Subject: 250-size quadcopter frame kit with a tilting camera holder

Hello,

We sell parts to hobby pilots who build their own camera quadcopters. We need a frame kit with a camera holder that the pilot can tilt in flight. We expect to sell 500 kits a year, at a low price.

The motors sit on a 250 mm diagonal, in a square, and carry six-inch propellers. Buyers fit their own 22xx motors: M3 holes, 16 mm apart one way and 19 mm the other. Each motor pulls up to 6 N. Their flight controller has M3 holes on a 30.5 mm square, and its stack is up to 17 mm tall. The battery weighs about 110 g. Ready to fly, the craft weighs 600 g.

The camera weighs up to 100 g. It is either an action camera of 59 x 41 x 21 mm or a 32 mm board camera with M2 holes on a 28 mm square. It must tilt from level to straight down in under half a second, on the 5 V radio supply. No tilting part may come closer than 15 mm to the ground.

Without motors and propellers, the frame must fit a case 250 mm square and 125 mm high. The kit, including the tilt drive, should weigh 170 g. It flies outdoors in dry weather and must take a landing at 2 g, even on one end of its landing gear. It should be stiff enough for steady video.

Buyers assemble it at home with ordinary hand tools. They must be able to change the tilt drive without taking the airframe apart.

Regards

# The design

**What the frame has to carry**

The motors stand at 125 × cos 45° = 88.4 mm from the centre in both directions, so neighbours are 176.8 mm apart. Six-inch propellers leave 176.8 − 152.4 = 24.4 mm between their tips. The load cases are:

- Flight: 6 N up at each motor.
- Landing: 0.6 kg × 9.81 × 2 = 12 N, possibly on one end of the landing gear.
- Tilt: a 100 g camera with its centre up to 15 mm off the axis asks 0.1 × 9.81 × 0.015 = 0.015 N m.

**Design decisions**

1. **Two parallel arms, with the camera between them.** An X frame has a closed hub in the middle. With a hub as deep as these arms, its underside would lie 76 mm above the floor, but the top of the camera cradle swings up to 80 mm. The legs would have to grow. I therefore run two arms fore and aft, join them with two upright side plates 83 mm apart, and leave the middle open below a thin bay deck. The cradle passes 4 mm under that deck and 2.4 mm under its screw heads.

2. **Each arm is a box.** One 4 mm plate would be simpler. Two 2 mm decks with 15 mm between them use the same sheet. Per millimetre of width they have a second moment of 290 mm³ against 5.3 mm³, provided that webs carry the shear. So upright webs run between the decks. Between the side plates, a middle web and an inner web close the box into a tube against twist.

3. **Black PA6 sheet, 2 mm, routed.** Carbon fibre would be much stiffer, but it costs more and gives little in a press fit. Moulding would need tools for 15 different plates at only 500 kits a year. Nylon sheet needs no tooling, takes knocks and lets tabs be pressed in by thumb. The price is stiffness.

4. **Joints that don't depend on sheet thickness.** Each tab is 0.06 mm longer than its slot, so the grip lies between two cut sizes. Across the sheet the slot has 0.05 mm of play over the thickest reading in the lot. Where a screw must pull on a plate's edge, a T-slot holds an M3 flange nut. The nut runs free, because a locknut's drag could turn it in 2 mm nylon.

5. **Thrust goes into the side plates by contact.** The middle and tip webs have noses that push up under the side plates, and a rigid hook at each end of a side plate covers 2 mm of the upper deck. For thrust, the weakest section of the side plate is over the root screw's slot, where 4.5 mm of height remains. If the plate alone carries the thrust, the moment is 6 × (88.4 − 71.5) = 101 N mm and the stress 101 / (2 × 4.5² / 6) = 15 MPa. Moist PA6 yields at about 40 MPa.

6. **The cover's corners keep out of the propellers' way.** The flight controller gets 20 mm between bay deck and cover. That puts the cover's top 13 mm above the motor pads, where a low motor can turn its blades. Fuller corners, 2 mm under the six-inch discs, would suit only motors that hold the propellers at least 15 mm above the pads. So the corners, and the windows behind them, are drawn in. The rim passes 78.7 mm from the motor's axis and the blade tips 76.2 mm, which leaves 2.5 mm at any propeller height. The battery straps on top of the cover. It stays clear of the six-inch discs if its half-diagonal is under 48 mm.

7. **Skid and camera support in one plate.** A cross plate stands under each arm, 120 mm apart. Its foot is a 167 mm skid, deep at the legs and rising at both ends, so a slightly tilted landing meets it near the legs. The side plates' forked legs hold it upright. An arch between the legs, 73 mm high in the middle, keeps the view open.

8. **A 9 g servo turns the cradle directly.** A brushless gimbal would need its own controller, and the pilot only wants to set an angle. The servo gives 0.05 N m steady and 0.15 N m at stall, against 0.015 N m needed. At 500°/s unloaded, 90° takes 0.18 s. The servo can turn 180°, so the radio's end points limit the travel.

9. **A second support opposite the servo.** Hung from the servo alone, the camera would sit about 50 mm beyond the output bush and bend it with 1 N × 50 mm = 50 N mm. A 4 mm shoulder screw, fast in the far cheek, therefore turns in a 4.1 mm hole in the other cross plate. It also floats endwise, so nothing needs setting. The servo's length puts the camera 4.3 mm off centre, which moves the craft's balance by 100 / 600 × 4.3 = 0.7 mm.

10. **Tilt axis 50 mm above the floor.** The cradle sweeps a radius of 31.9 mm, which leaves 18 mm.

11. **Wiring.** The servo's case stands still, so its three-wire lead crosses no moving joint. Motor wires run between the decks and through windows in the side plates, with slots for cable ties beside them.

**Making the plates**

- Measure the sheet and sort it into lots within 0.1 mm. Cut each lot with its thickest reading.
- Relieve inside corners for the round cutter, chamfer slot mouths by 0.3 mm and deburr.
- Buy the servo with its horn and plug, hexagon standoffs of 15 and 20 mm, M3 and M2 screws and nuts, the shoulder screw with its washer and two hook-and-loop straps.
- Drill two holes of the horn out for M2 screws.

**Building the kit**

1. Press the root nuts into the side plates, and screw the 20 mm standoffs to the bay deck. Press that deck and both inner webs into one side plate, then press on the other.
2. Fit spacers to an upper deck, slip it under its hooks at a 14° slant and press it down.
3. Press in the middle and tip webs from below, then the lower deck. Tighten the screws. Repeat for the other arm.
4. Fit the cover.
5. Build the camera holder on the bench, with the foot nuts pressed into both cross plates: servo and frame on the servo cross plate, then the cradle with the servo at its level end point. Tighten the spline screw before the other cross plate and its pivot go on.
6. Push the holder up into the forks and lower decks, fit four foot screws and thread the straps.

Screws take about 0.1 N m over any locknut's running torque. Those in standoffs also take medium threadlocker, and those in flange nuts a low-strength one. To change the servo, unplug it, take out the camera and the four foot screws and draw the holder down. With the pivot screw out, a driver reaches the spline screw through the pivot holes.

**Check against the brief**

| Target | Verdict |
|---|---|
| 250 mm diagonal, six-inch propellers | Met: 24.4 mm between the tips, and 2.5 mm between the discs and the cover's rim |
| Case 250 x 250 x 125 mm | Met: 221 x 221 x 110 mm, servo lead tucked in |
| Kit mass 170 g | Missed: about 140 g of plates and 48 g of bought pieces make 188 g |
| 6 N per motor | To be tested; 15 MPa at the side plate's weakest section |
| 2 g landing on one skid end | To be tested; I estimate that the tail buckles at 24 N, against 12 N |
| 100 g camera, level to straight down | Met: the camera asks 0.015 N m, against 0.05 N m steady |
| Tilt under half a second | 0.18 s unloaded; to be timed with a camera. The 5 V supply suits the servo's 4.8 to 6 V, but the receiver must give 0.7 A at stall |
| 15 mm ground clearance | Met: at least 18 mm throughout the swing |
| Motor, board and camera patterns | Met: M3 holes 16 and 19 mm apart, M3 on a 30.5 mm square and M2 on a 28 mm square; the 59 mm action camera has 86 mm between the cheeks |
| 17 mm controller stack | Met: 20 mm |
| Steady video | To be tested; I estimate a first twist mode near 19 Hz, which wants a gentle controller tune; if the picture still shakes, the frame needs a stiffer sheet |
| Hand tools, drive changed separately | Met: four foot screws free the holder; the spline screw needs a driver with a shank under 3.2 mm thick and about 100 mm long |
| 110 g battery | To be tested; it puts 1.1 N on the cover, and 2.2 N at 2 g |
| Outdoors in dry weather | To be tested; nylon softens as it takes up moisture |
| Low price | Not costed; before release I need prices for 500 kits and the buyer's limit |

The weak spots are nylon's softness, the extra 18 g, and a tilt drive without a brake: unpowered, only gear friction holds the camera. Sheet from the thick end of the range adds about 7 g per 0.1 mm.

I see no cheap cure for the mass: 18 g is 13% of the plates' nylon, and the frame has no stiffness to spare. Before release, either the frame must be redrawn in a thinner, stiffer and dearer sheet until the kit meets 170 g, or the buyer must accept 188 g, and up to 206 g when the sheet is 0.26 mm over size. The model doesn't have this change yet: it still has the 2 mm nylon frame.

design.py (build123d, millimetres) builds the pieces and their assembly, and ends with product, the parts list, where each made piece names the folder of its shop programs. Its other words: bodies: what moves as one, the first standing still; joins: how the copies of a body hold; joints: a tree, each at 0 in the pose drawn; cables: drawn only; order: each copy with the way it comes from, and how far; show: about six seconds of the product at work; in_place: wound, tied or threaded where it sits; carries: the load of its use; yearly: how many are made in a year; spec: the ratings, loads, sizes and flows of such a product; drives: what moves each axis; tools: tool points with their payload.

FILE: design.py
"""250 mm quadcopter frame kit: two double-deck arms, a covered bay, two skids and a servo-tilted camera cradle."""
import math

from build123d import *


# Sheet and joints. Outlines are lists of corners (x, y, radius).
T = 2  # black nylon sheet. Stock runs up to 0.26 over: it is sorted into lots, and each lot is cut with its thickest reading here
PLAY = 0.05  # slot over the lot's thickest sheet
GRIP = 0.06  # tab over its slot's length: a thumb press between two cut sizes, whatever the sheet's thickness
RELIEF = 0.85  # radius of the reliefs in a slot's corners
NOTCH = (1.8, 1)  # relief on each side of a tab's root
LEAD_IN, MOUTH = 0.4, 0.3  # on a tab's corners, and the chamfer round a slot's mouth
SHORT_TAB, TAB, LONG_TAB = 8, 10, 12
M3_HOLE, M2_HOLE = 3.2, 2.2
NUT_SEAT, NUT_POCKET, SCREW_SLOT = 3, 4.8, 9.5  # T-slot for an M3 flange nut and an M3 x 10 screw

# Heights above the floor, to the underside of each plate
TILT_Z = 50  # keeps the cradle 18 above the ground as it swings
LOWER_Z = TILT_Z + 26  # leaves room for the cradle's swing
ARM_GAP = 15
WEB_Z = LOWER_Z + T
UPPER_Z = WEB_Z + ARM_GAP
WEB_MID = WEB_Z + ARM_GAP / 2
BAY_Z = UPPER_Z - 9
COVER_GAP = 20  # the cover's top lies 13 above the pads, where a low motor can turn its propeller
COVER_Z = BAY_Z + T + COVER_GAP

# Arms
SPAN = 250
MOTOR = SPAN / 2 * math.cos(math.radians(45))
PAD_R = 22
SHAFT_HOLE = 10.5
MOTOR_HOLES = (16, 19)  # seat of a 22xx outrunner, M3
MOTOR_ACCESS = 28  # in the lower deck, for the motor's screws
TIP_SCREW = (14, 11.5)  # beside and beyond the motor's axis
ARM_POINT = 102
ARM_OUTER = [(104.2, 68), (97.4, 57), (87, 25), (92.5, 8.7), (ARM_POINT, 0)]  # tangent arcs from the pad
ARM_INNER = [(68.8, 79), (70.4, 70.5), (62, 52), (50.5, 42)]
ARM_WAIST = 55.5
NECK_WINDOW = [(69.6, 47.6, 5), (81.6, 47, 5.5), (91.6, 66.2, 5.5), (79, 68.6, 6)]
BODY_WINDOW = [(63.6, 33, 3.5), (67, 12.4, 3.2), (76, 12.4, 3.8), (76, 34.8, 4)]
POINT_WINDOW = [(65.4, 6.2, 4.2), (78, 4.2, 25), (88.5, 0, 1)]
WEB_X, WEB_TAB_Y = 81, 21  # middle web
WEB_SADDLE = [(6, 5, 4), (11, ARM_GAP, 1)]  # where wires cross the middle web
TIP_WEB_AT, TIP_WEB_ANGLE = (96, 64.7), 62
TIP_WEB_L, TIP_TAB_PITCH = 48, 28
MIDDLE_WINDOW, MIDDLE_WINDOW_PITCH = (14, 7), 48
TIP_WINDOW, TIP_WINDOW_PITCH = (18, 7), 22
WEB_NOSE = (3.2, 6)  # the tip web's reach into the side plate, and the height of both webs' noses
INNER_TAB_Y, BLIND_TAB, BLIND_DEPTH = (10, 28), 1.3, 1.4  # the inner web's tabs end blind in the upper deck
INNER_WINDOW, INNER_WINDOW_PITCH = (10, 7), 19
TIE_SLOT, TIE_SLOT_X, TIE_OFFSET = (12.5, 2), 66, 4  # for the ties round the buyer's wires, on each side of the side plate

# Side plates
SIDE_Y = 41.5
SIDE_IN = SIDE_Y - T / 2
SIDE_END = 91
HOOK_W, HOOK_H = 3, 2.5  # the rigid hook at each end: its post's width, and its head's height
HOOK_TIP, HOOK_SEAT, HOOK_NOTCH = 85, 87, 3  # its tip, and the floor and width of its notch in the upper deck's edge
HOOK_ANGLE = 14  # the deck goes under it at this slant, and is then pressed down on the tabs
SIDE_TAB_X = 65
SIDE_TAB_H = 3  # meets its slot before the deck lies level
SIDE_DIP = [(43, UPPER_Z - 1.5, 6), (47, UPPER_Z, 6)]  # of the top edge across the bay
NOSE_NOTCH = (79, 86.3)  # takes the webs' noses
ROOT_SCREW_X, ROOT_TAB_X, ROOT_TAB = 71.5, 63, 6  # for the lower deck
LEG_ROOT, LEG_DROP = 49.5, 5  # the leg passes inside the lower deck's edge
FOOT_Z, FOOT_W, FOOT_SCREW_Z, FORK_MOUTH = 14, 11, 30, 2
ARCH = [(43, 53, 60), (28, 73, 14)]  # leaves the camera's view free
LEG_WINDOWS = [[(35, 72, 1.5), (45.5, 57.5, 1.5), (50, 57.5, 1.5), (45, 72, 1.5)]]
WIRE_WINDOW, WIRE_WINDOW_X = (8, 6), 45

# Bay deck and cover
BAY_CORNER, BAY_WAIST = 43, 39
LUG_X, LUG_Y, LUG_R = 33, 46, 2
EAR_Y, EAR_HOLE_Y, EAR_R = 52, 47.5, 4
BAY_WINDOW = [(10, 35, 2.6), (25.2, 25.2, 30), (34.4, 9.4, 2.5), (37.8, 34.4, 4)]
STRAP_SLOT, STRAP_SLOT_Y = (20, 4), 17
BAY_HOLE = 20  # for the wires
BOARD_HOLES = 30.5  # flight controller pattern, M3
COVER_HOLES = 45  # the larger flight controller pattern, turned by 45 degrees
COVER_SCREW_R = COVER_HOLES * math.cos(math.radians(45))
# The rim's corners pass 2.5 outside the discs of six-inch propellers
COVER_RIM = [(0, 36.6, 3.5), (4.1, 34.4, 1.2), (11.6, 44.2, 6), (25, 37.8, 60), (47.6, 20.4, 12), (50.4, 13.6, 0.6), (43, 18, 6.5), (36.9, 7.5, 18)]
PETAL = [(1.8, 17, 2.5), (9.5, 14.2, 4), (13, 18.4, 3), (17, 19.4, 2.5), (20, 30, 15), (16.6, 38.6, 3.6), (8.2, 35, 9)]
WING = [(22.8, 33, 1.8), (21.8, 24, 25), (18.2, 12.5, 14), (18.8, 6.8, 1.8), (32, 2.8, 2.2), (35, 15.5, 10), (42.6, 20, 2.6), (28.6, 31, 16)]
DART = [(17, 5.6, 1), (17, -5.6, 1), (29.4, 0, 1.4)]

# Cross plates
CROSS_X = 60
# The skid is deep at the legs, and its ends rise, so that a tilted landing meets it near them
SKID_TAIL = [(52, 0, 40), (81, 5, 2), (81, 10.5, 2)]
SKID_NOSE = [(-75, 12, 12), (-83.5, 16, 1.8), (-86.5, 12, 1.8), (-76, 4, 18), (-52, 0, 40)]
STRUT_Y, KNEE_Z, SHOULDER_Z, CROSS_TOP = 47, 22, 38, 18  # the side plate's fork stands on the knee
CROSS_TAB_Y = 10
CROSS_WINDOWS = [[(29, 9, 3), (23, 24, 10), (23, 38.5, 3)], [(21.5, 61, 1.5), (15, 72, 2)]]
PIVOT_WINDOW = [(7, 44, 2), (29.5, 44, 1.5), (22.5, 56.5, 2), (7, 56.5, 2)]  # beside the pivot

# Micro servo, 9 g: its own z is the output's axis, with the underside of the ears on z = 0
SERVO_L, SERVO_W = 22, 12
SERVO_UP = 6.8
SERVO_DOWN = 14
SERVO_EARS, SERVO_EAR_T, SERVO_HOLES = 32, 2.5, 27.8
SERVO_AXIS = 5.6  # from the nearer end of the case
SERVO_MID = SERVO_L / 2 - SERVO_AXIS
TOWER_D, TOWER_H, GEAR_COVER_D = 11, 4, 5.6
SPLINE_D, SPLINE_H, SPLINE_TEETH = 4.8, 3.5, 21
SPLINE_TOP = SERVO_UP + TOWER_H + SPLINE_H
HORN_REACH, HORN_T, HORN_SCREW_R = 15, 2, 11
HORN_TOP = SPLINE_TOP + HORN_T
SERVO_SEAT = (23.3, 12.7)  # the standard cut-out for 9 g servos, which lets the flat lead by
SERVO_FRAME = (38, 19)
NUT_CHANNEL, NUT_SINK = 33, 0.8  # holds the servo's two locknuts, which stand too near its case for a socket
SERVO_X = CROSS_X - T / 2 - T
WIRE_D, LEAD_Z = 1.1, 4 - SERVO_DOWN
PLUG, PLUG_PITCH, PLUG_ENTRY = (14, 7.8, 2.6), 2.54, 3  # JR servo plug
PLUG_AT, PLUG_ANGLE = (113, -77), -120

# Cradle: heights from the tilt axis
CRADLE_W, CRADLE_H = 90, 60
CRADLE_IN = CRADLE_W / 2 - T
CRADLE_X = SERVO_X - HORN_TOP - CRADLE_W / 2
CRADLE_LOW = -31
CHEEK_W = 20
CHEEK_TOP = 15
FLOOR_Z, FLOOR_FRONT, FLOOR_FRONT_W = -22, -15, 68
FLOOR_TAB_Y, REAR_TAB_X = -2.5, 18
BACK_Y, BACK_TAB_Z, BACK_SCREW_Z, BACK_TOP_W = 6.5, -23, -11, 64
LENS_HOLE, CAMERA_HOLES = 22, 28  # 32 mm board camera, M2
BACK_WINDOW = [(18.5, -1, 2), (38.5, -1, 1.5), (29.5, 24.5, 2.5), (18.5, 24.5, 2)]
BACK_SCALLOP = [(38, CRADLE_LOW, 2), (34, -26.5, 2), (14, -26.5, 2), (10, CRADLE_LOW, 2)]
TOP_SLOT, TOP_SLOT_Z = (28, 6), 21.5  # the upright strap comes through it, just below the camera's top
LOW_WINDOW, LOW_WINDOW_X = (7, 13), 21.5
CAMERA = (59, 21, 41)  # the buyer's action camera
STRAP_X, STRAP_Z, STRAP_W, STRAP_T = CAMERA[0] / 2 + 1.5, -11, 10, 1
CAMERA_SLOT, FLOOR_WINDOW, FLOOR_WINDOW_PITCH = (13, 3), (18, 11), 22
HORN_HOLE = 5  # clears the horn's centre screw

# Pivot: a shoulder screw is fast in the cheek, and turns and floats endwise in the cross plate
SHOULDER_D, SHOULDER_L, SHOULDER_THREAD = 4, 16, 7
SHOULDER_HEAD, SHOULDER_NECK = (7, 3), (2.2, 1.5)
PIVOT_BORE = SHOULDER_D + 0.1

# Fasteners
THREAD_D, THREAD_PITCH = 3, 0.5
SPACER_AF, SPACER_EDGE = 5, 0.4
WASHER_D, WASHER_T = 7, 0.5
NUTS = {2: (4, 1.6, 0.6), 3: (5.5, 2.4, 1.6)}  # by thread: across flats, height, and a locknut's collar
FLANGE_D, FLANGE_T, FLANGE_NUT_H = 8, 0.8, 4

SIDES = (1, -1)
QUARTERS = [(sx, sy) for sx in SIDES for sy in SIDES]
TIP_SCREWS = [(MOTOR + s * TIP_SCREW[0], end * (MOTOR + TIP_SCREW[1])) for s, end in QUARTERS]
COVER_SCREWS = [(COVER_SCREW_R, 0), (0, COVER_SCREW_R), (-COVER_SCREW_R, 0), (0, -COVER_SCREW_R)]
SERVO_SCREWS = [SERVO_MID + s * SERVO_HOLES / 2 for s in SIDES]


def flipped(corners, sx=1, sy=1):
    return [(sx * x, sy * y, r) for x, y, r in corners]


def both_x(half):
    """The half outline and its mirror image in x."""
    return half + [c for c in flipped(half, sx=-1)[::-1] if c[0]]


def both_y(half):
    return half + [c for c in flipped(half, sy=-1)[::-1] if c[1]]


def tab_up(x, y, length, height, tip=LEAD_IN):
    """The corners of a tab and its two reliefs on a level edge, toward +x."""
    root = y - math.copysign(NOTCH[1], height)
    half = [(length / 2, y + height, tip), (length / 2, root, RELIEF), (length / 2 + NOTCH[0], root, RELIEF), (length / 2 + NOTCH[0], y, 0)]
    return [(x + u, v, r) for u, v, r in flipped(half, sx=-1)[::-1] + half]


def tab_out(x, y, length):
    """The same on an upright edge, toward -y."""
    return [(u, v, r) for v, u, r in tab_up(y, x, length, T)[::-1]]


def profile(corners):
    """A sketch through the corners, each rounded by its radius."""
    with BuildSketch() as sketch:
        with BuildLine():
            FilletPolyline([(x, y) for x, y, _ in corners], radius=[r for *_, r in corners], close=True)
        make_face()
    return sketch.sketch


def slot(length):
    """The slot for a tab, along x. Its reliefs go sideways, and leave both end walls whole."""
    with BuildSketch() as sketch:
        Rectangle(length, T + PLAY)
        with GridLocations(length - 2 * RELIEF, 0, 2, 1):
            SlotOverall(T + PLAY + 2 * RELIEF, 2 * RELIEF, rotation=90)
    return sketch.sketch


def mortise(tab, depth=T):
    """What is cut from a plate for a tab that is pressed in from its top face: the slot and its chamfer."""
    with BuildPart() as cut:
        with BuildSketch(Plane.XY.offset(T)):
            add(slot(tab - GRIP))
        extrude(amount=-depth)
        with BuildSketch(Plane.XY.offset(T)):
            SlotOverall(tab - GRIP + 2 * MOUTH, T + PLAY + 2 * MOUTH)
        extrude(amount=-2 * MOUTH, taper=45)
    return cut.part


def t_slot():
    """From an edge at y = 0 toward +y: the screw's way, the flange's seat, and a pocket that grips the nut across its flats."""
    with BuildSketch() as sketch:
        SlotOverall(2 * SCREW_SLOT, M3_HOLE, rotation=90)
        with Locations((0, NUT_SEAT + NOTCH[0] / 2)):
            SlotOverall(FLANGE_D + NOTCH[0], NOTCH[0])
        with Locations((0, NUT_SEAT + NUT_POCKET / 2)):
            RectangleRounded(NUTS[3][0] - GRIP, NUT_POCKET, RELIEF)
    return sketch.sketch


def along_y(x, *ys):
    """The places of slots that run along y, on both sides of the middle."""
    return [Location((x, s * y), 90) for y in ys for s in SIDES]


def arm_deck():
    """What both decks of an arm share: outline, windows, tie slots, tip screw holes and the outer webs' slots. The top face looks into the arm."""
    with BuildPart() as deck:
        with BuildSketch():
            with BuildLine():
                CenterArc((MOTOR, MOTOR), PAD_R, 0, 180)
                for x, points in ((MOTOR + PAD_R, ARM_OUTER), (MOTOR - PAD_R, ARM_INNER)):
                    start, heading = (x, MOTOR), (0, -1)
                    for end in points:
                        start, heading = end, TangentArc(start, end, tangent=heading) % 1
                mirror(about=Plane.XZ)
                ThreePointArc(end, (ARM_WAIST, 0), (end[0], -end[1]))
            make_face()
            add(profile(both_y(POINT_WINDOW)), mode=Mode.SUBTRACT)
            for s in SIDES:
                for window in (NECK_WINDOW, BODY_WINDOW):
                    add(profile(flipped(window, sy=s)), mode=Mode.SUBTRACT)
                with Locations((TIE_SLOT_X, s * SIDE_Y)):
                    with GridLocations(0, 2 * TIE_OFFSET, 1, 2):
                        SlotOverall(*TIE_SLOT, mode=Mode.SUBTRACT)
        extrude(amount=T, dir=(0, 0, 1))
        with Locations(TIP_SCREWS):
            Hole(M3_HOLE / 2)
        with Locations(along_y(WEB_X, WEB_TAB_Y)):
            add(mortise(LONG_TAB), mode=Mode.SUBTRACT)
        with Locations([Location((TIP_WEB_AT[0], s * TIP_WEB_AT[1]), s * TIP_WEB_ANGLE) for s in SIDES]):
            with GridLocations(TIP_TAB_PITCH, 0, 2, 1):
                add(mortise(TAB), mode=Mode.SUBTRACT)
    return deck.part


def make_upper_deck():
    """Lies on its back, as it is cut."""
    with BuildPart() as deck:
        add(arm_deck())
        with Locations((MOTOR, MOTOR), (MOTOR, -MOTOR)):
            Hole(SHAFT_HOLE / 2)
            with GridLocations(MOTOR_HOLES[0], 0, 2, 1):
                Hole(M3_HOLE / 2)
            with GridLocations(0, MOTOR_HOLES[1], 1, 2):
                Hole(M3_HOLE / 2)
        with Locations((SIDE_TAB_X, SIDE_Y), (SIDE_TAB_X, -SIDE_Y)):
            add(mortise(LONG_TAB), mode=Mode.SUBTRACT)
        with Locations(along_y(CROSS_X, *INNER_TAB_Y)):
            add(mortise(SHORT_TAB, BLIND_DEPTH), mode=Mode.SUBTRACT)
        with BuildSketch():
            with Locations((HOOK_SEAT, SIDE_Y), (HOOK_SEAT, -SIDE_Y)):
                RectangleRounded(2 * HOOK_NOTCH, HOOK_NOTCH, RELIEF, align=(Align.MIN, Align.CENTER))
        extrude(amount=T, mode=Mode.SUBTRACT)
    return deck.part


def make_lower_deck():
    with BuildPart() as deck:
        add(arm_deck())
        with Locations((MOTOR, MOTOR), (MOTOR, -MOTOR)):
            Hole(MOTOR_ACCESS / 2)
        with Locations((ROOT_SCREW_X, SIDE_Y), (ROOT_SCREW_X, -SIDE_Y)):
            Hole(M3_HOLE / 2)
        with Locations((ROOT_TAB_X, SIDE_Y), (ROOT_TAB_X, -SIDE_Y)):
            add(mortise(ROOT_TAB), mode=Mode.SUBTRACT)
        with Locations(along_y(CROSS_X, INNER_TAB_Y[1])):
            add(mortise(SHORT_TAB), mode=Mode.SUBTRACT)
        with Locations([facing(CROSS_X, s * CROSS_TAB_Y, T, DOWN, REAR) for s in SIDES]):  # the cross plate comes from below
            add(mortise(TAB), mode=Mode.SUBTRACT)
    return deck.part


def nose(x, y, reach):
    """The corners of a web's end at x, from its top to its lower edge y, with the nose that lies under the side plate."""
    top = y + WEB_NOSE[1]
    return [(x, y + ARM_GAP, 1), (x, top + NOTCH[0], 0), (x - NOTCH[1], top + NOTCH[0], RELIEF), (x - NOTCH[1], top, RELIEF),
            (x + reach, top, LEAD_IN), (x + reach, y, LEAD_IN)]


def make_middle_web():
    """The outer wall of the tube between the side plates; y = 0 is its lower edge."""
    half = [*WEB_SADDLE, *tab_up(WEB_TAB_Y, ARM_GAP, LONG_TAB, T), *nose(SIDE_IN - MOUTH, 0, T + MOUTH), *tab_up(WEB_TAB_Y, 0, LONG_TAB, -T)[::-1]]
    with BuildPart() as web:
        extrude(profile(both_x(half)), T, dir=(0, 0, 1))
        with BuildSketch():
            with Locations([(s * MIDDLE_WINDOW_PITCH / 2, ARM_GAP / 2) for s in SIDES]):
                SlotOverall(*MIDDLE_WINDOW)
        extrude(amount=T, mode=Mode.SUBTRACT)
    return web.part


def make_inner_web():
    """Closes the arm's middle into a tube, which keeps the frame from twisting; y = 0 is its lower edge."""
    # It stands between the decks, under the upper one's inner rim
    half = [*(corner for y in INNER_TAB_Y for corner in tab_up(y, ARM_GAP, SHORT_TAB, BLIND_TAB)), (SIDE_IN, ARM_GAP, 0),
            *tab_out(SIDE_IN, ARM_GAP / 2, SHORT_TAB), (SIDE_IN, 0, 0), *tab_up(INNER_TAB_Y[1], 0, SHORT_TAB, -T)[::-1]]
    with BuildPart() as web:
        extrude(profile(both_x(half)), T, dir=(0, 0, 1))
        with BuildSketch():
            with Locations((0, ARM_GAP / 2)):
                with GridLocations(INNER_WINDOW_PITCH, 0, 4, 1):
                    SlotOverall(*INNER_WINDOW)
        extrude(amount=T, mode=Mode.SUBTRACT)
    return web.part


def make_tip_web():
    """Runs from under the rim of a motor pad to the side plate, which takes the thrust from its nose; its origin is its middle."""
    end, edge = TIP_WEB_L / 2, ARM_GAP / 2
    top = both_x(tab_up(TIP_TAB_PITCH / 2, edge, TAB, T)[::-1])[::-1]
    with BuildPart() as web:
        extrude(profile([(-end, edge, 1), *top, *nose(end, -edge, WEB_NOSE[0]), *flipped(top, sy=-1)[::-1], (-end, -edge, 1)]), T, dir=(0, 0, 1))
        with BuildSketch():
            with GridLocations(TIP_WINDOW_PITCH, 0, 2, 1):
                SlotOverall(*TIP_WINDOW)
        extrude(amount=T, mode=Mode.SUBTRACT)
    return web.part


def make_side_plate():
    """The beam from arm to arm, with a hook over each upper deck and a forked leg down to each cross plate; y is the height above the floor."""
    post, catch, dip, foot = SIDE_END - HOOK_W, UPPER_Z + T, UPPER_Z - NOTCH[1], CROSS_X + FOOT_W / 2
    hook = [(HOOK_TIP - NOTCH[1], UPPER_Z, 0), (HOOK_TIP - NOTCH[1], dip, RELIEF), (post, dip, RELIEF), (post, catch, RELIEF),
            (HOOK_TIP, catch, LEAD_IN), (HOOK_TIP, catch + HOOK_H, 1), (SIDE_END, catch + HOOK_H, 1)]
    roof = WEB_Z + WEB_NOSE[1]
    notch = [(NOSE_NOTCH[1], WEB_Z, 1), (NOSE_NOTCH[1], roof, RELIEF), (NOSE_NOTCH[0], roof, RELIEF), (NOSE_NOTCH[0], WEB_Z, LEAD_IN)]
    fork = [(foot, FOOT_Z, 2), (CROSS_X + FORK_MOUTH, FOOT_Z, 1), (CROSS_X, FOOT_Z + 2 * FORK_MOUTH, 0), (CROSS_X - FORK_MOUTH, FOOT_Z, 1), (foot - FOOT_W, FOOT_Z, 2)]
    half = [*SIDE_DIP, *tab_up(SIDE_TAB_X, UPPER_Z, LONG_TAB, SIDE_TAB_H, 1), *hook, (SIDE_END, WEB_Z, 1), *notch, *tab_up(ROOT_TAB_X, WEB_Z, ROOT_TAB, -T)[::-1],
            (LEG_ROOT, WEB_Z, 1), (LEG_ROOT, LOWER_Z - LEG_DROP, 6), (foot, FOOT_SCREW_Z, 20), *fork, (foot - FOOT_W, FOOT_SCREW_Z, 20), *ARCH]
    with BuildPart() as plate:
        extrude(profile(both_x(half)), T, dir=(0, 0, 1))
        with BuildSketch():
            for s in SIDES:
                with Locations((s * CROSS_X, FOOT_Z)):
                    add(slot(2 * (KNEE_Z - FOOT_Z)), rotation=90)
                with Locations((s * ROOT_SCREW_X, WEB_Z)):
                    add(t_slot())
                with Locations((s * WIRE_WINDOW_X, WEB_MID)):
                    SlotOverall(*WIRE_WINDOW)
                for window in LEG_WINDOWS:
                    add(profile(flipped(window, sx=s)))
        extrude(amount=T, dir=(0, 0, 1), mode=Mode.SUBTRACT)
        with Locations([(x, BAY_Z + T / 2) for x in (-LUG_X, 0, LUG_X)]):
            add(mortise(TAB), mode=Mode.SUBTRACT)
        with Locations([Location((s * CROSS_X, WEB_MID), 90) for s in SIDES]):
            add(mortise(SHORT_TAB), mode=Mode.SUBTRACT)
        with Locations([(s * CROSS_X, FOOT_SCREW_Z) for s in SIDES]):
            Hole(M3_HOLE / 2)
    return plate.part


def make_bay_deck():
    ear = tab_up(0, SIDE_IN, TAB, EAR_Y - SIDE_IN, EAR_R)[4:]
    quarter = [*ear, *tab_up(LUG_X, SIDE_IN, TAB, LUG_Y - SIDE_IN, LUG_R), (BAY_CORNER, SIDE_IN, 0)]
    flank_r = (SIDE_IN ** 2 + (BAY_CORNER - BAY_WAIST) ** 2) / (2 * (BAY_CORNER - BAY_WAIST))
    flanks = [(s * (BAY_WAIST + flank_r), 0) for s in SIDES]
    with BuildPart() as deck:
        with BuildSketch():
            add(profile(both_x(both_y(quarter))))
            with Locations(flanks):
                Circle(flank_r, mode=Mode.SUBTRACT)
        extrude(amount=T, dir=(0, 0, 1))
        with BuildSketch():
            for sx, sy in QUARTERS:
                add(profile(flipped(BAY_WINDOW, sx, sy)))
        extrude(amount=T, dir=(0, 0, 1), mode=Mode.SUBTRACT)
        with BuildSketch():
            with GridLocations(0, 2 * STRAP_SLOT_Y, 1, 2):
                SlotOverall(*STRAP_SLOT)
        extrude(amount=T, mode=Mode.SUBTRACT)
        with GridLocations(BOARD_HOLES, BOARD_HOLES, 2, 2):
            Hole(M3_HOLE / 2)
        Hole(BAY_HOLE / 2)
        with Locations(*COVER_SCREWS, (0, EAR_HOLE_Y), (0, -EAR_HOLE_Y)):
            Hole(M3_HOLE / 2)
    return deck.part


def make_cover():
    right = both_y(COVER_RIM)
    with BuildPart() as cover:
        extrude(profile(both_x(right)), T, dir=(0, 0, 1))
        with BuildSketch():
            for sx, sy in QUARTERS:
                add(profile(flipped(PETAL, sx, sy)))
                add(profile(flipped(WING, sx, sy)))
            for s in SIDES:
                add(profile(flipped(DART, sx=s)))
        extrude(amount=T, dir=(0, 0, 1), mode=Mode.SUBTRACT)
        with GridLocations(BOARD_HOLES, BOARD_HOLES, 2, 2):
            Hole(M3_HOLE / 2)
        with Locations(COVER_SCREWS):
            Hole(M3_HOLE / 2)
    return cover.part


def cross_sketch():
    """What both cross plates share: skid, knees, tabs, T-slots and windows; x is the product's y."""
    knee = [(SIDE_IN, KNEE_Z + NOTCH[0], 0), (SIDE_IN - NOTCH[1], KNEE_Z + NOTCH[0], RELIEF), (SIDE_IN - NOTCH[1], KNEE_Z, RELIEF), (STRUT_Y, KNEE_Z, 10)]
    half = [*tab_up(CROSS_TAB_Y, LOWER_Z, TAB, T), (CROSS_TOP, LOWER_Z, 1), (SIDE_IN, SHOULDER_Z, 6), *knee]
    with BuildSketch() as sketch:
        add(profile(half + SKID_TAIL[::-1] + SKID_NOSE[::-1] + flipped(half, sx=-1)[::-1]))
        for window in CROSS_WINDOWS:
            add(profile(both_x(window)), mode=Mode.SUBTRACT)
        with Locations([Location((s * SIDE_IN, FOOT_SCREW_Z), s * 90) for s in SIDES]):
            add(t_slot(), mode=Mode.SUBTRACT)
    return sketch.sketch


def servo_seat():
    """Window and screw holes for a 9 g micro servo, about its output."""
    with BuildSketch() as sketch:
        with Locations((SERVO_MID, 0)):
            RectangleRounded(*SERVO_SEAT, RELIEF)
        with Locations([(y, 0) for y in SERVO_SCREWS]):
            Circle(M2_HOLE / 2)
    return sketch.sketch


def nut_channel():
    """Runs across the servo's seat, and keeps a locknut at each end from turning."""
    with BuildSketch() as sketch:
        with Locations((SERVO_MID, TILT_Z)):
            RectangleRounded(NUT_CHANNEL, NUTS[2][0] + PLAY, RELIEF)
    return sketch.sketch


def make_servo_cross_plate():
    with BuildPart() as plate:
        extrude(cross_sketch(), T, dir=(0, 0, 1))
        with BuildSketch():
            with Locations((0, TILT_Z)):
                add(servo_seat())
        extrude(amount=T, mode=Mode.SUBTRACT)
        with BuildSketch(Plane.XY.offset(T)):
            add(nut_channel())
        extrude(amount=-NUT_SINK, mode=Mode.SUBTRACT)
    return plate.part


def make_pivot_cross_plate():
    with BuildPart() as plate:
        extrude(cross_sketch(), T, dir=(0, 0, 1))
        with BuildSketch():
            for s in SIDES:
                add(profile(flipped(PIVOT_WINDOW, sx=s)))
        extrude(amount=T, dir=(0, 0, 1), mode=Mode.SUBTRACT)
        with Locations((0, TILT_Z)):
            Hole(PIVOT_BORE / 2)
    return plate.part


def make_servo_frame():
    """Slips over the servo's case and packs its ears off the cross plate."""
    with BuildPart() as frame:
        with BuildSketch():
            with Locations((SERVO_MID, 0)):
                RectangleRounded(*SERVO_FRAME, 4)
            add(servo_seat(), mode=Mode.SUBTRACT)
        extrude(amount=T)
    return frame.part


def cheek(hand):
    """What both cheeks share, about the tilt axis: slots for floor and back, and the hole for the back's screw. The top face looks into the cradle."""
    with BuildPart() as part:
        extrude(profile(both_x([(CHEEK_W / 2, CHEEK_TOP, 8), (CHEEK_W / 2, CRADLE_LOW, 5)])), T, dir=(0, 0, 1))
        with Locations((hand * FLOOR_TAB_Y, FLOOR_Z), Location((hand * BACK_Y, BACK_TAB_Z), 90)):
            add(mortise(SHORT_TAB), mode=Mode.SUBTRACT)
        with Locations((hand * BACK_Y, BACK_SCREW_Z)):
            Hole(M3_HOLE / 2)
    return part.part


def make_horn_cheek():
    with BuildPart() as part:
        add(cheek(-1))
        Hole(HORN_HOLE / 2)
        with GridLocations(0, 2 * HORN_SCREW_R, 1, 2):
            Hole(M2_HOLE / 2)
    return part.part


def make_pivot_cheek():
    with BuildPart() as part:
        add(cheek(1))
        Hole(M3_HOLE / 2)
    return part.part


def make_cradle_floor():
    rear = BACK_Y - T / 2
    half = [*tab_up(REAR_TAB_X, rear, TAB, T), (CRADLE_IN, rear, 0), *tab_out(CRADLE_IN, FLOOR_TAB_Y, SHORT_TAB),
            (CRADLE_IN, -CHEEK_W / 2, 0), (FLOOR_FRONT_W / 2, FLOOR_FRONT, 6)]
    with BuildPart() as floor:
        extrude(profile(both_x(half)), T, dir=(0, 0, 1))
        with BuildSketch():
            with Locations((0, (rear + FLOOR_FRONT) / 2)):
                with GridLocations(FLOOR_WINDOW_PITCH, 0, 3, 1):
                    RectangleRounded(*FLOOR_WINDOW, 3)
        extrude(amount=T, mode=Mode.SUBTRACT)
    return floor.part


def make_cradle_back():
    half = [(BACK_TOP_W / 2, CRADLE_LOW + CRADLE_H, 6), (CRADLE_IN, 0, 6), *tab_out(CRADLE_IN, BACK_TAB_Z, SHORT_TAB), (CRADLE_IN, CRADLE_LOW, 1.5), *BACK_SCALLOP]
    with BuildPart() as back:
        extrude(profile(both_x(half)), T, dir=(0, 0, 1))
        with BuildSketch():
            for s in SIDES:
                with Locations(Location((s * CRADLE_IN, BACK_SCREW_Z), s * 90)):
                    add(t_slot())
                with Locations((s * STRAP_X, STRAP_Z)):
                    SlotOverall(*CAMERA_SLOT, rotation=90)
                with Locations((s * LOW_WINDOW_X, STRAP_Z)):
                    RectangleRounded(*LOW_WINDOW, 2)
                add(profile(flipped(BACK_WINDOW, sx=s)))
            with Locations((0, TOP_SLOT_Z)):
                RectangleRounded(*TOP_SLOT, 2)
            with Locations((0, FLOOR_Z - T / 2 - CAMERA_SLOT[1] / 2)):
                SlotOverall(*CAMERA_SLOT)
        extrude(amount=T, dir=(0, 0, 1), mode=Mode.SUBTRACT)
        with Locations([(s * REAR_TAB_X, FLOOR_Z) for s in SIDES]):
            add(mortise(TAB), mode=Mode.SUBTRACT)
        Hole(LENS_HOLE / 2)
        with GridLocations(CAMERA_HOLES, CAMERA_HOLES, 2, 2):
            Hole(M2_HOLE / 2)
    return back.part


# Bought pieces

def make_servo_case():
    with BuildPart() as case:
        with Locations((-SERVO_MID, 0, (SERVO_UP - SERVO_DOWN) / 2)):
            Box(SERVO_L, SERVO_W, SERVO_UP + SERVO_DOWN)
        fillet(case.edges().filter_by(Axis.Z), 0.6)
        for z in (SERVO_EAR_T + 1, LEAD_Z + 1.5):  # seams between lid, middle and floor
            with BuildSketch(Plane.XY.offset(z)):
                with Locations((-SERVO_MID, 0)):
                    Rectangle(SERVO_L + 1, SERVO_W + 1)
                    Rectangle(SERVO_L - 0.5, SERVO_W - 0.5, mode=Mode.SUBTRACT)
            extrude(amount=0.25, mode=Mode.SUBTRACT)
        with BuildSketch():
            with Locations((-SERVO_MID, 0)):
                RectangleRounded(SERVO_EARS, SERVO_W, 1)
                with GridLocations(SERVO_HOLES, 0, 2, 1):
                    Circle(M2_HOLE / 2, mode=Mode.SUBTRACT)
        extrude(amount=SERVO_EAR_T)
        with BuildSketch(Plane.XY.offset(SERVO_UP)):
            Circle(TOWER_D / 2)
            with Locations((-TOWER_D / 2, 0)):
                Circle(GEAR_COVER_D / 2)
        extrude(amount=TOWER_H)
        with Locations((0, 0, SERVO_UP + TOWER_H)):
            Hole(SPLINE_D / 2 + 0.03, 2)  # the output's plain bush
        with Locations((SERVO_AXIS, 0, LEAD_Z)):
            Box(3, 3 * WIRE_D + 0.6, WIRE_D + 0.6, mode=Mode.SUBTRACT)  # where the lead comes out
    return case.part


def make_servo_output():
    with BuildPart() as output:
        with BuildSketch(Plane.XY.offset(SPLINE_TOP)):
            Circle(SPLINE_D / 2)
        extrude(amount=-SPLINE_H - 2)
        with BuildSketch(Plane.XY.offset(SPLINE_TOP)):
            with PolarLocations(SPLINE_D / 2, SPLINE_TEETH):
                Rectangle(0.5, 0.3)
        extrude(amount=0.4 - SPLINE_H, mode=Mode.SUBTRACT)
        with Locations((0, 0, SPLINE_TOP)):
            Hole(1, SPLINE_H + 1)
    return output.part


def make_servo_horn():
    low = SPLINE_TOP - SPLINE_H + 0.5
    with BuildPart() as horn:
        with BuildSketch(Plane.XY.offset(HORN_TOP)):
            Circle(SPLINE_D / 2 + 1.2)
        extrude(amount=low - HORN_TOP)
        with BuildSketch(Plane.XY.offset(HORN_TOP)):
            add(profile(both_x([(2, HORN_REACH, 1.8), (3.2, 0, 0), (2, -HORN_REACH, 1.8)])))
        extrude(amount=HORN_T, dir=(0, 0, -1))
        with BuildSketch(Plane.XY.offset(SPLINE_TOP)):
            Circle(SPLINE_D / 2 + 0.02)
            with PolarLocations(SPLINE_D / 2, SPLINE_TEETH):
                Rectangle(0.45, 0.25, mode=Mode.SUBTRACT)
        extrude(amount=low - SPLINE_TOP, mode=Mode.SUBTRACT)
        Hole(M2_HOLE / 2)
        with GridLocations(0, 2 * HORN_SCREW_R, 1, 2):
            Hole(M2_HOLE / 2)
    return horn.part


def make_servo_plug():
    """Lies on z = 0; the wires enter at x = 0, and two bevelled edges key it in its socket."""
    length, width, height = PLUG
    with BuildPart() as plug:
        Box(length, width, height, align=(Align.MIN, Align.CENTER, Align.MIN))
        chamfer(plug.edges().filter_by(Axis.X).group_by(Axis.Z)[-1], 0.6)
        with Locations([(length, k * PLUG_PITCH, height / 2) for k in (-1, 0, 1)]):
            Box(length / 2, 0.9, 0.9, mode=Mode.SUBTRACT)  # for the socket's pins
        with Locations([(0, k * PLUG_PITCH, height / 2) for k in (-1, 0, 1)]):
            Box(2 * PLUG_ENTRY, WIRE_D + 0.4, WIRE_D + 0.4, mode=Mode.SUBTRACT)  # for the crimped wires
    return plug.part


def make_camera_strap():
    rear, front = BACK_Y + T / 2, BACK_Y - T / 2 - CAMERA[1]
    with BuildPart() as strap:
        with BuildSketch():
            with Locations((0, (rear + front) / 2)):
                RectangleRounded(2 * STRAP_X + STRAP_T, rear - front + 2 * STRAP_T, 2 * STRAP_T)
                RectangleRounded(2 * STRAP_X - STRAP_T, rear - front, STRAP_T, mode=Mode.SUBTRACT)
            with Locations((0, rear + 1.5 * STRAP_T)):
                Rectangle(STRAP_X, STRAP_T)  # the closed overlap
        extrude(amount=STRAP_W / 2, both=True)
    return strap.part


def make_upright_strap():
    # Over the camera and under the floor, across the level strap; drawn taut, with x as the product's y
    rear, front, low = BACK_Y + T / 2, BACK_Y - T / 2 - CAMERA[1], FLOOR_Z - T / 2
    top, crossing = low + T + CAMERA[2], [STRAP_Z + s * STRAP_W / 2 for s in SIDES]
    inside = [(rear, TOP_SLOT_Z - TOP_SLOT[1] / 2), (rear - T, top), (front, top), *[(front - STRAP_T, z) for z in crossing],
              (front, low + T), (FLOOR_FRONT, low), (rear, low), *[(rear + 2 * STRAP_T, z) for z in crossing[::-1]]]
    with BuildPart() as strap:
        with BuildSketch():
            Polygon(*inside, align=None)
            offset(amount=STRAP_T)
            Polygon(*inside, align=None, mode=Mode.SUBTRACT)
            with Locations(((rear + FLOOR_FRONT) / 2, low - 1.5 * STRAP_T)):
                Rectangle(CAMERA[1] - T, STRAP_T)  # the closed overlap
        extrude(amount=STRAP_W / 2, both=True)
    return strap.part


def make_spacer(length):
    """A hexagonal aluminium standoff, tapped M3 right through."""
    with BuildPart() as spacer:
        Cylinder(0.6 * SPACER_AF, length, align=(Align.CENTER, Align.CENTER, Align.MIN))
        chamfer(spacer.edges().filter_by(GeomType.CIRCLE), SPACER_EDGE)
        with BuildSketch():
            RegularPolygon(SPACER_AF / 2, 6, major_radius=False)
        extrude(amount=length, mode=Mode.INTERSECT)
        Hole(THREAD_D / 2)
    return spacer.part


def make_shoulder_screw():
    """The shoulder's end seats on z = 0, and the thread points down."""
    (head_d, head_h), (neck_d, neck_l), r, edge = SHOULDER_HEAD, SHOULDER_NECK, THREAD_D / 2, 0.3
    top = SHOULDER_L + head_h
    with BuildPart() as screw:
        with BuildSketch(Plane.XZ):
            Polygon((0, -SHOULDER_THREAD), (r - edge, -SHOULDER_THREAD), (r, edge - SHOULDER_THREAD), (r, -neck_l), (neck_d / 2, -neck_l), (neck_d / 2, 0),
                    (SHOULDER_D / 2, 0), (SHOULDER_D / 2, SHOULDER_L), (head_d / 2, SHOULDER_L), (head_d / 2, top - edge), (head_d / 2 - edge, top), (0, top), align=None)
        revolve(axis=Axis.Z)
        with BuildSketch(Plane.XY.offset(top)):
            RegularPolygon(1, 6, major_radius=False)
        extrude(amount=-head_h / 2, mode=Mode.SUBTRACT)
    return screw.part


def screw_blank(d, length, head_d, rim, top_d, head_h):
    """A round-headed screw before its recess; the head bears on z = 0."""
    with BuildSketch(Plane.XZ) as sketch:
        with BuildLine():
            Polyline((top_d / 2, head_h), (0, head_h), (0, -length), (0.4 * d, -length), (d / 2, 0.1 * d - length), (d / 2, 0), (head_d / 2, 0), (head_d / 2, rim))
            RadiusArc((head_d / 2, rim), (top_d / 2, head_h), -head_d / 2)
        make_face()
    return sketch.sketch


def make_button_screw(length):
    """ISO 7380, M3."""
    with BuildPart() as screw:
        revolve(screw_blank(3, length, 5.7, 0.25, 2.5, 1.65), Axis.Z)
        with BuildSketch(Plane.XY.offset(1.65)):
            RegularPolygon(1, 6, major_radius=False)
        extrude(amount=-1.1, mode=Mode.SUBTRACT)
    return screw.part


def make_pan_screw(length):
    """ISO 7045, M2."""
    with BuildPart() as screw:
        revolve(screw_blank(2, length, 4, 0.7, 2.4, 1.6), Axis.Z)
        with BuildSketch(Plane.XY.offset(1.6)):
            Rectangle(2, 0.5)
            Rectangle(0.5, 2)
        extrude(amount=-1, mode=Mode.SUBTRACT)
    return screw.part


def locknut(d, flats, height, collar):
    """A hexagon on z = 0, with a collar for the nylon ring."""
    with BuildPart() as nut:
        with BuildSketch():
            RegularPolygon(flats / 2, 6, major_radius=False)
        extrude(amount=height)
        with Locations((0, 0, height)):
            Cone(flats / 2 - 0.15, flats / 2 - 0.55, collar, align=(Align.CENTER, Align.CENTER, Align.MIN))
        Hole(d / 2)
    return nut.part


def make_locknut(d):
    """ISO 10511."""
    return locknut(d, *NUTS[d])


def make_flange_nut():
    """An aluminium flange nut, M3, as sold for models. It runs free on its screw, so that a T-slot in thin nylon can hold it."""
    with BuildPart() as nut:
        with BuildSketch():
            RegularPolygon(NUTS[3][0] / 2, 6, major_radius=False)
        extrude(amount=FLANGE_NUT_H)
        Cylinder(FLANGE_D / 2, FLANGE_T, align=(Align.CENTER, Align.CENTER, Align.MIN))
        Hole(THREAD_D / 2)
    return nut.part


def make_washer():
    """ISO 7089, M3."""
    with BuildPart() as washer:
        Cylinder(WASHER_D / 2, WASHER_T, align=(Align.CENTER, Align.CENTER, Align.MIN))
        Hole(M3_HOLE / 2)
    return washer.part


def facing(x, y, z, way, across=None):
    """The place of a piece whose own z points that way."""
    return Plane((x, y, z), x_dir=across or ((0, 1, 0) if way[0] else (1, 0, 0)), z_dir=way).location

UP, DOWN, RIGHT, LEFT, FRONT, REAR = (0, 0, 1), (0, 0, -1), (1, 0, 0), (-1, 0, 0), (0, -1, 0), (0, 1, 0)

if __name__ == "__main__":
    upper_deck, lower_deck, side_plate = make_upper_deck(), make_lower_deck(), make_side_plate()
    middle_web, inner_web, tip_web = make_middle_web(), make_inner_web(), make_tip_web()
    arm_spacer, cover_spacer = make_spacer(ARM_GAP), make_spacer(COVER_GAP)
    frame_screw, joint_screw = make_button_screw(6), make_button_screw(10)
    servo_screw, horn_screw = make_pan_screw(10), make_pan_screw(8)
    flange_nut, small_locknut = make_flange_nut(), make_locknut(2)
    tips = [(s * x, y) for s in SIDES for x, y in TIP_SCREWS]
    tip_webs = [Location((sx * TIP_WEB_AT[0], sy * TIP_WEB_AT[1], WEB_MID), sx * sy * TIP_WEB_ANGLE + 90 * (1 + sx)) * facing(0, T / 2, 0, FRONT) for sx, sy in QUARTERS]
    servo = facing(SERVO_X, 0, TILT_Z, LEFT, FRONT)
    pivot_face = CRADLE_X - CRADLE_W / 2
    assembly = Compound(children=[
        *[facing(0, 0, UPPER_Z + T, DOWN, way) * upper_deck for way in (RIGHT, LEFT)],  # Upper deck
        *[Location((0, 0, LOWER_Z), turn) * lower_deck for turn in (0, 180)],  # Lower deck
        *[facing(s * WEB_X - T / 2, 0, WEB_Z, RIGHT) * middle_web for s in SIDES],  # Middle web
        *[facing(s * CROSS_X - T / 2, 0, WEB_Z, RIGHT) * inner_web for s in SIDES],  # Inner web
        *[place * tip_web for place in tip_webs],  # Tip web
        *[Location((x, y, WEB_Z)) * arm_spacer for x, y in tips],  # Arm spacer
        *[Location((x, y, UPPER_Z + T)) * frame_screw for x, y in tips],  # Upper tip screw
        *[facing(x, y, LOWER_Z, DOWN) * frame_screw for x, y in tips],  # Lower tip screw
        *[facing(0, s * (SIDE_IN + T), 0, (0, -s, 0), (s, 0, 0)) * side_plate for s in SIDES],  # Side plate
        *[facing(sx * ROOT_SCREW_X, sy * SIDE_Y, LOWER_Z, DOWN) * joint_screw for sx, sy in QUARTERS],  # Root screw
        *[facing(sx * ROOT_SCREW_X, sy * SIDE_Y, WEB_Z + NUT_SEAT, UP, REAR) * flange_nut for sx, sy in QUARTERS],  # Root nut
        Location((0, 0, BAY_Z)) * make_bay_deck(),  # Bay deck-1
        *[Location((x, y, BAY_Z + T)) * cover_spacer for x, y in COVER_SCREWS],  # Cover spacer
        *[facing(x, y, BAY_Z, DOWN) * frame_screw for x, y in COVER_SCREWS],  # Bay screw
        Location((0, 0, COVER_Z)) * make_cover(),  # Cover-1
        *[Location((x, y, COVER_Z + T)) * frame_screw for x, y in COVER_SCREWS],  # Cover screw
        facing(CROSS_X - T / 2, 0, 0, RIGHT) * make_servo_cross_plate(),  # Servo cross plate-1
        facing(-CROSS_X - T / 2, 0, 0, RIGHT) * make_pivot_cross_plate(),  # Pivot cross plate-1
        *[facing(sx * CROSS_X, sy * (SIDE_IN + T), FOOT_SCREW_Z, (0, sy, 0)) * joint_screw for sx, sy in QUARTERS],  # Foot screw
        *[facing(sx * CROSS_X, sy * (SIDE_IN - NUT_SEAT), FOOT_SCREW_Z, (0, -sy, 0)) * flange_nut for sx, sy in QUARTERS],  # Foot nut
        facing(SERVO_X, 0, TILT_Z, RIGHT) * make_servo_frame(),  # Servo frame-1
        servo * make_servo_case(),  # Servo case-1
        servo * make_servo_output(),  # Servo output-1
        servo * make_servo_horn(),  # Servo horn-1
        facing(SERVO_X - HORN_TOP, 0, TILT_Z, LEFT) * make_pan_screw(6),  # Spline screw-1
        *[facing(SERVO_X - SERVO_EAR_T, y, TILT_Z, LEFT) * servo_screw for y in SERVO_SCREWS],  # Servo screw
        *[facing(CROSS_X + T / 2 - NUT_SINK, y, TILT_Z, RIGHT) * small_locknut for y in SERVO_SCREWS],  # Servo locknut
        Location((*PLUG_AT, 0), PLUG_ANGLE) * make_servo_plug(),  # Servo plug-1
        facing(CRADLE_X + CRADLE_W / 2, 0, TILT_Z, LEFT, FRONT) * make_horn_cheek(),  # Horn cheek-1
        *[facing(SERVO_X - SPLINE_TOP, 0, TILT_Z + s * HORN_SCREW_R, RIGHT) * horn_screw for s in SIDES],  # Horn screw
        *[facing(CRADLE_X + CRADLE_IN, 0, TILT_Z + s * HORN_SCREW_R, LEFT) * small_locknut for s in SIDES],  # Horn locknut
        facing(pivot_face, 0, TILT_Z, RIGHT) * make_pivot_cheek(),  # Pivot cheek-1
        Location((CRADLE_X, 0, TILT_Z + FLOOR_Z - T / 2)) * make_cradle_floor(),  # Cradle floor-1
        facing(CRADLE_X, BACK_Y + T / 2, TILT_Z, FRONT) * make_cradle_back(),  # Cradle back-1
        *[facing(CRADLE_X + s * CRADLE_W / 2, BACK_Y, TILT_Z + BACK_SCREW_Z, (s, 0, 0)) * joint_screw for s in SIDES],  # Cheek screw
        *[facing(CRADLE_X + s * (CRADLE_IN - NUT_SEAT), BACK_Y, TILT_Z + BACK_SCREW_Z, (-s, 0, 0)) * flange_nut for s in SIDES],  # Cheek nut
        Location((CRADLE_X, 0, TILT_Z + STRAP_Z)) * make_camera_strap(),  # Camera strap-1
        facing(CRADLE_X, 0, TILT_Z, RIGHT) * make_upright_strap(),  # Upright strap-1
        facing(pivot_face, 0, TILT_Z, LEFT) * make_washer(),  # Pivot washer-1
        facing(pivot_face - WASHER_T, 0, TILT_Z, LEFT) * make_shoulder_screw(),  # Pivot screw-1
        facing(pivot_face + T, 0, TILT_Z, RIGHT) * make_locknut(3),  # Pivot locknut-1
    ])


def copies(name, count):
    return [f"{name}-{k + 1}" for k in range(count)]


def put(names, way, travel):
    return {"put": [names] if isinstance(names, str) else names, "from": list(way), "travel": travel}


def thread(start, end, d=THREAD_D, pitch=THREAD_PITCH, male=False):
    return [{"male": male, "d": d, "pitch": pitch, "from": [0, 0, start], "to": [0, 0, end]}]


def standoff(length, grams):
    return {"bought": f"hexagon standoff M3 x {length}, female-female, {SPACER_AF} across flats, aluminium", "material": "aluminium",
            "finish": "anodised aluminium", "grams": grams, "threads": thread(0, length)}


def pressed(piece, *others):
    return [[piece, other, "press"] for other in others]


def side_group(k):
    """A side plate with its two nuts."""
    return {"group": f"side {k + 1}", "steps": [put(f"Side plate-{k + 1}", UP, 10), put(copies("Root nut", 4)[k::2], (0, SIDES[k], 0), 10)]}


def arm_steps(k):
    """The upper deck is hooked in and pressed down; the webs and then the lower deck follow from below, each pressed home before the next."""
    s, slant, mine = SIDES[k], math.radians(HOOK_ANGLE), lambda name, each: copies(name, 2 * each)[k * each:(k + 1) * each]
    return [{"group": f"motor deck {k + 1}", "steps": [put(mine("Upper deck", 1), UP, 10), put(mine("Arm spacer", 4), DOWN, 10), put(mine("Upper tip screw", 4), UP, 12)]},
            {"put": [f"@motor deck {k + 1}"], "turn": {"at": [s * HOOK_TIP, 0, UPPER_Z + T / 2], "axis": [0, s, 0], "angle": HOOK_ANGLE},
             "path": [[-s * HOOK_W * math.cos(slant), 0, HOOK_W * math.sin(slant)], [0, 0, 40]]},
            put(mine("Middle web", 1), DOWN, 25),
            put(mine("Tip web", 2), DOWN, 25),
            {"put": mine("Lower deck", 1), "path": [[0, 0, -1.5 * T], [s * 70, 0, 0]]},
            put(mine("Root screw", 2), DOWN, 15),
            put(mine("Lower tip screw", 4), DOWN, 12)]


def wire(k, colour):
    """One core of the servo's flat lead: on edge where it leaves the case, lying flat at the plug."""
    heading = Vector(1, 0, 0).rotate(Axis.Z, PLUG_ANGLE)
    beside = Vector(0, 1, 0).rotate(Axis.Z, PLUG_ANGLE)
    upright, leaning = Vector(0, 0, k * WIRE_D), Vector(-0.25, 0.05, 1) * k * WIRE_D
    way = [(Vector(SERVO_X - LEAD_Z, 1 - SERVO_AXIS, TILT_Z) + upright, FRONT),
           (Vector(73, -11, TILT_Z - 1) + upright, (1, 0, -0.2)),
           (Vector(105, -6.8, 36) + leaning, (1, 0, -0.5)),
           (Vector(127, -15.8, 22) + leaning, (0.7, -0.7, -0.55)),
           (Vector(132, -30, 13) + leaning, (-0.2, -1, -0.5)),
           (Vector(124.5, -50, 5) + leaning, (-0.35, -1, -0.25)),
           (Vector(119.5, -65, 2) + (leaning + beside * k * WIRE_D) * 0.75, (-0.45, -1, -0.1)),
           *[(Vector(*PLUG_AT, PLUG[2] / 2) + beside * k * PLUG_PITCH + heading * depth, heading) for depth in (0, PLUG_ENTRY)]]
    return {"d": WIRE_D, "finish": f"{colour} plastic", "through": [["frame", list(at), list(along)] for at, along in way]}


PLATES = ["Upper deck", "Lower deck", "Middle web", "Inner web", "Tip web", "Side plate", "Bay deck", "Cover", "Servo cross plate",
          "Pivot cross plate", "Servo frame", "Horn cheek", "Pivot cheek", "Cradle floor", "Cradle back"]
CROSS_PLATES = ["Servo cross plate-1", "Pivot cross plate-1"]
SERVO = "blue micro servo 9 g, 22 x 12 x 25, 4.8 to 6 V, 0.15 N m"
THRUST = 6  # newtons a rotor: a 2204 motor with a six-inch propeller at full throttle

product = {
    "name": "250 quadcopter frame kit with tilting camera holder",
    "yearly": 500,
    "pieces": {
        **{name: {"folder": name.lower().replace(" ", "_"), "material": "PA6", "finish": "black plastic"} for name in PLATES},
        "Arm spacer": standoff(ARM_GAP, 0.65),
        "Cover spacer": standoff(COVER_GAP, 0.85),
        # Screws take about 0.1 N m over any locknut's running torque, which spares the nylon.
        # Those in spacers take medium threadlocker; Root screw, Foot screw and Cheek screw low-strength threadlocker; no join lists it
        **{name: {"bought": "ISO7380 M3x6", "finish": "stainless steel"} for name in ("Upper tip screw", "Lower tip screw", "Bay screw", "Cover screw")},
        **{name: {"bought": "ISO7380 M3x10", "finish": "stainless steel"} for name in ("Root screw", "Foot screw", "Cheek screw")},
        **{name: {"bought": "flange nut M3, smooth, flange 8, aluminium", "material": "aluminium", "finish": "anodised aluminium", "grams": 0.26,
                  "threads": thread(0, FLANGE_NUT_H)} for name in ("Root nut", "Foot nut", "Cheek nut")},
        "Pivot screw": {"bought": f"shoulder screw {SHOULDER_D} x {SHOULDER_L}, M3, black-oxide stainless", "material": "stainless steel 304", "finish": "blackened steel", "grams": 2.7,
                        "threads": thread(-SHOULDER_NECK[1], -SHOULDER_THREAD, male=True)},
        "Pivot washer": {"bought": "ISO7089 M3", "finish": "blackened steel"},
        "Pivot locknut": {"bought": "ISO10511 M3"},
        "Servo screw": {"bought": "ISO7045 M2x10"},
        "Spline screw": {"bought": "ISO7045 M2x6"},
        "Horn screw": {"bought": "ISO7045 M2x8"},
        **{name: {"bought": "ISO10511 M2"} for name in ("Servo locknut", "Horn locknut")},
        "Servo case": {"bought": SERVO, "material": "PC", "finish": "#17408f plastic", "grams": 8.3},
        "Servo output": {"bought": SERVO, "material": "pom", "finish": "white plastic", "grams": 0.3,
                         "threads": thread(SPLINE_TOP, SPLINE_TOP - SPLINE_H - 1, d=2, pitch=0.4)},
        # The horn is sold with a row of small holes; two are drilled out for the M2 screws, and only these are drawn
        "Servo horn": {"bought": "two-armed servo horn 30 mm, 21 teeth", "material": "pom", "finish": "white plastic", "grams": 0.4},
        "Servo plug": {"bought": "JR servo plug, 3 pins at 2.54 mm, 3 A", "material": "PA6", "finish": "black plastic", "grams": 0.4},
        **{name: {"bought": "hook-and-loop strap 10 x 200", "material": "fabric", "finish": "black fabric", "grams": 1.2} for name in ("Camera strap", "Upright strap")},
    },
    "bodies": {
        "frame": [],
        "cradle": ["Servo output-1", "Servo horn-1", "Spline screw-1", "Horn cheek-1", "Pivot cheek-1", "Cradle floor-1", "Cradle back-1",
                   "Camera strap-1", "Upright strap-1", "Pivot screw-1", "Pivot washer-1", "Pivot locknut-1",
                   *(copy for name in ("Horn screw", "Horn locknut", "Cheek screw", "Cheek nut") for copy in copies(name, 2))],
    },
    "joins": [
        *(join for k in (0, 1) for join in [
            *pressed(f"Side plate-{k + 1}", "Bay deck-1", *copies("Inner web", 2), *copies("Upper deck", 2), *copies("Lower deck", 2), *copies("Root nut", 4)[k::2]),
            *pressed(f"Upper deck-{k + 1}", f"Inner web-{k + 1}", f"Middle web-{k + 1}", *copies("Tip web", 4)[2 * k:2 * k + 2]),
            *pressed(f"Lower deck-{k + 1}", f"Inner web-{k + 1}", f"Middle web-{k + 1}", *copies("Tip web", 4)[2 * k:2 * k + 2], CROSS_PLATES[k]),
            *pressed(CROSS_PLATES[k], *copies("Foot nut", 4)[2 * k:2 * k + 2])]),
        *pressed("Cradle back-1", "Cradle floor-1", "Horn cheek-1", "Pivot cheek-1", *copies("Cheek nut", 2)),
        *pressed("Cradle floor-1", "Horn cheek-1", "Pivot cheek-1"),
        # Each strap is threaded through two slots and closed on its own hook-and-loop face
        *[[strap, "Cradle back-1", "tie"] for strap in ("Camera strap-1", "Upright strap-1")],
    ],
    # From level to straight down. The servo could turn through 180 degrees; the end points of the buyer's radio keep it to these 90.
    "joints": [{"name": "tilt", "type": "hinge", "on": "frame", "moves": "cradle", "at": [CRADLE_X, 0, TILT_Z], "axis": [1, 0, 0], "range": [0, 90]}],
    "drives": [{"joint": "tilt", "by": ["Servo case-1", "Servo output-1"], "rated": 0.05, "peak": 0.15, "speed": 500, "brake": False}],
    "tools": [{"on": "Cradle floor-1", "at": [CRADLE_X, -5, TILT_Z], "payload_kg": 0.1}],
    # One rail: 5 V, 0.7 A at stall, from the buyer's receiver through the 3 A plug. Red is plus, brown is ground, orange is the pulse.
    "cables": [wire(-1, "#2a1712"), wire(0, "#8c1c1c"), wire(1, "#8a4416")],
    "order": [
        side_group(0),
        put("@side 1", UP, 10),
        {"group": "bay", "steps": [put("Bay deck-1", UP, 10), put(copies("Cover spacer", 4), UP, 10), put(copies("Bay screw", 4), DOWN, 12)]},
        put("@bay", FRONT, 20),
        put(copies("Inner web", 2), FRONT, 10),
        side_group(1),
        put("@side 2", FRONT, 20),  # it finds the ear first, then the lugs, then the inner webs
        *arm_steps(0),
        *arm_steps(1),
        put("Cover-1", UP, 10),
        put(copies("Cover screw", 4), UP, 12),
        {"group": "camera holder", "steps": [
            put("Servo cross plate-1", UP, 10),
            put(copies("Foot nut", 4)[:2], RIGHT, 10),
            {"group": "servo", "steps": [put(["Servo case-1", "Servo output-1"], UP, 10), put("Servo frame-1", RIGHT, 20)]},
            put("@servo", LEFT, 20),
            put(copies("Servo screw", 2), LEFT, 15),
            put(copies("Servo locknut", 2), RIGHT, 10),
            {"group": "cradle", "steps": [
                put("Cradle back-1", UP, 10),
                put(copies("Cheek nut", 2), REAR, 10),
                put("Cradle floor-1", FRONT, 10),
                {"group": "driven cheek", "steps": [put("Horn cheek-1", UP, 10), put("Servo horn-1", RIGHT, 10), put(copies("Horn screw", 2), RIGHT, 12),
                                                    put(copies("Horn locknut", 2), LEFT, 10)]},
                put("@driven cheek", RIGHT, 10),
                put("Cheek screw-1", RIGHT, 15),
                put("Pivot cheek-1", LEFT, 10),
                put("Cheek screw-2", LEFT, 15)]},
            put("@cradle", LEFT, 15),  # with the servo held at its level end point
            put("Spline screw-1", LEFT, 10),  # the driver passes through the pivot's holes, now and whenever the pivot screw is drawn
            {"group": "pivot", "steps": [put("Pivot cross plate-1", UP, 10), put(copies("Foot nut", 4)[2:], LEFT, 10), put("Pivot screw-1", LEFT, 25),
                                         put("Pivot washer-1", RIGHT, 10)]},
            put("@pivot", LEFT, 15),
            put("Pivot locknut-1", RIGHT, 10)]},
        put("@camera holder", DOWN, 80),  # the four forks lead it in
        put(copies("Foot screw", 4)[::2], REAR, 15),
        put(copies("Foot screw", 4)[1::2], FRONT, 15),
        {"put": ["Camera strap-1"], "in_place": "threaded"},
        {"put": ["Upright strap-1"], "in_place": "threaded"},
        put("Servo plug-1", RIGHT, 30),  # it comes crimped to the servo's lead, and goes in with the servo
    ],
    "show": [{"move": {"tilt": 30}, "seconds": 1}, {"move": {"tilt": 90}, "seconds": 1.5}, {"move": {"tilt": 45}, "seconds": 1},
             {"move": {"tilt": 90}, "seconds": 1}, {"move": {"tilt": 0}, "seconds": 1.5}],
    # The buyer's camera, battery, and motors with their controllers
    "carries": [{"on": ["Cradle floor-1"], "newtons": 1}, {"on": ["Cover-1"], "newtons": 1.1}, {"on": copies("Upper deck", 2), "newtons": 2}],
    "spec": {
        "grams": 170, "volts": 5,
        "mates": [["Bay deck-1", f"holes {BOARD_HOLES}"], ["Cover-1", f"holes {BOARD_HOLES}"], ["Cradle back-1", f"holes {CAMERA_HOLES}"]],
        # The four thrusts act together in flight, against the weight and inertia of a 600 g craft; listed one by one
        "loads": [*[{"on": f"Upper deck-{1 + (sx < 0)}", "newtons": THRUST, "way": list(UP), "at": [sx * MOTOR, sy * MOTOR, UPPER_Z + T]} for sx, sy in QUARTERS],
                  {"on": "Bay deck-1", "newtons": 12, "way": list(DOWN)}],  # 600 g set down at 2 g
    },
}
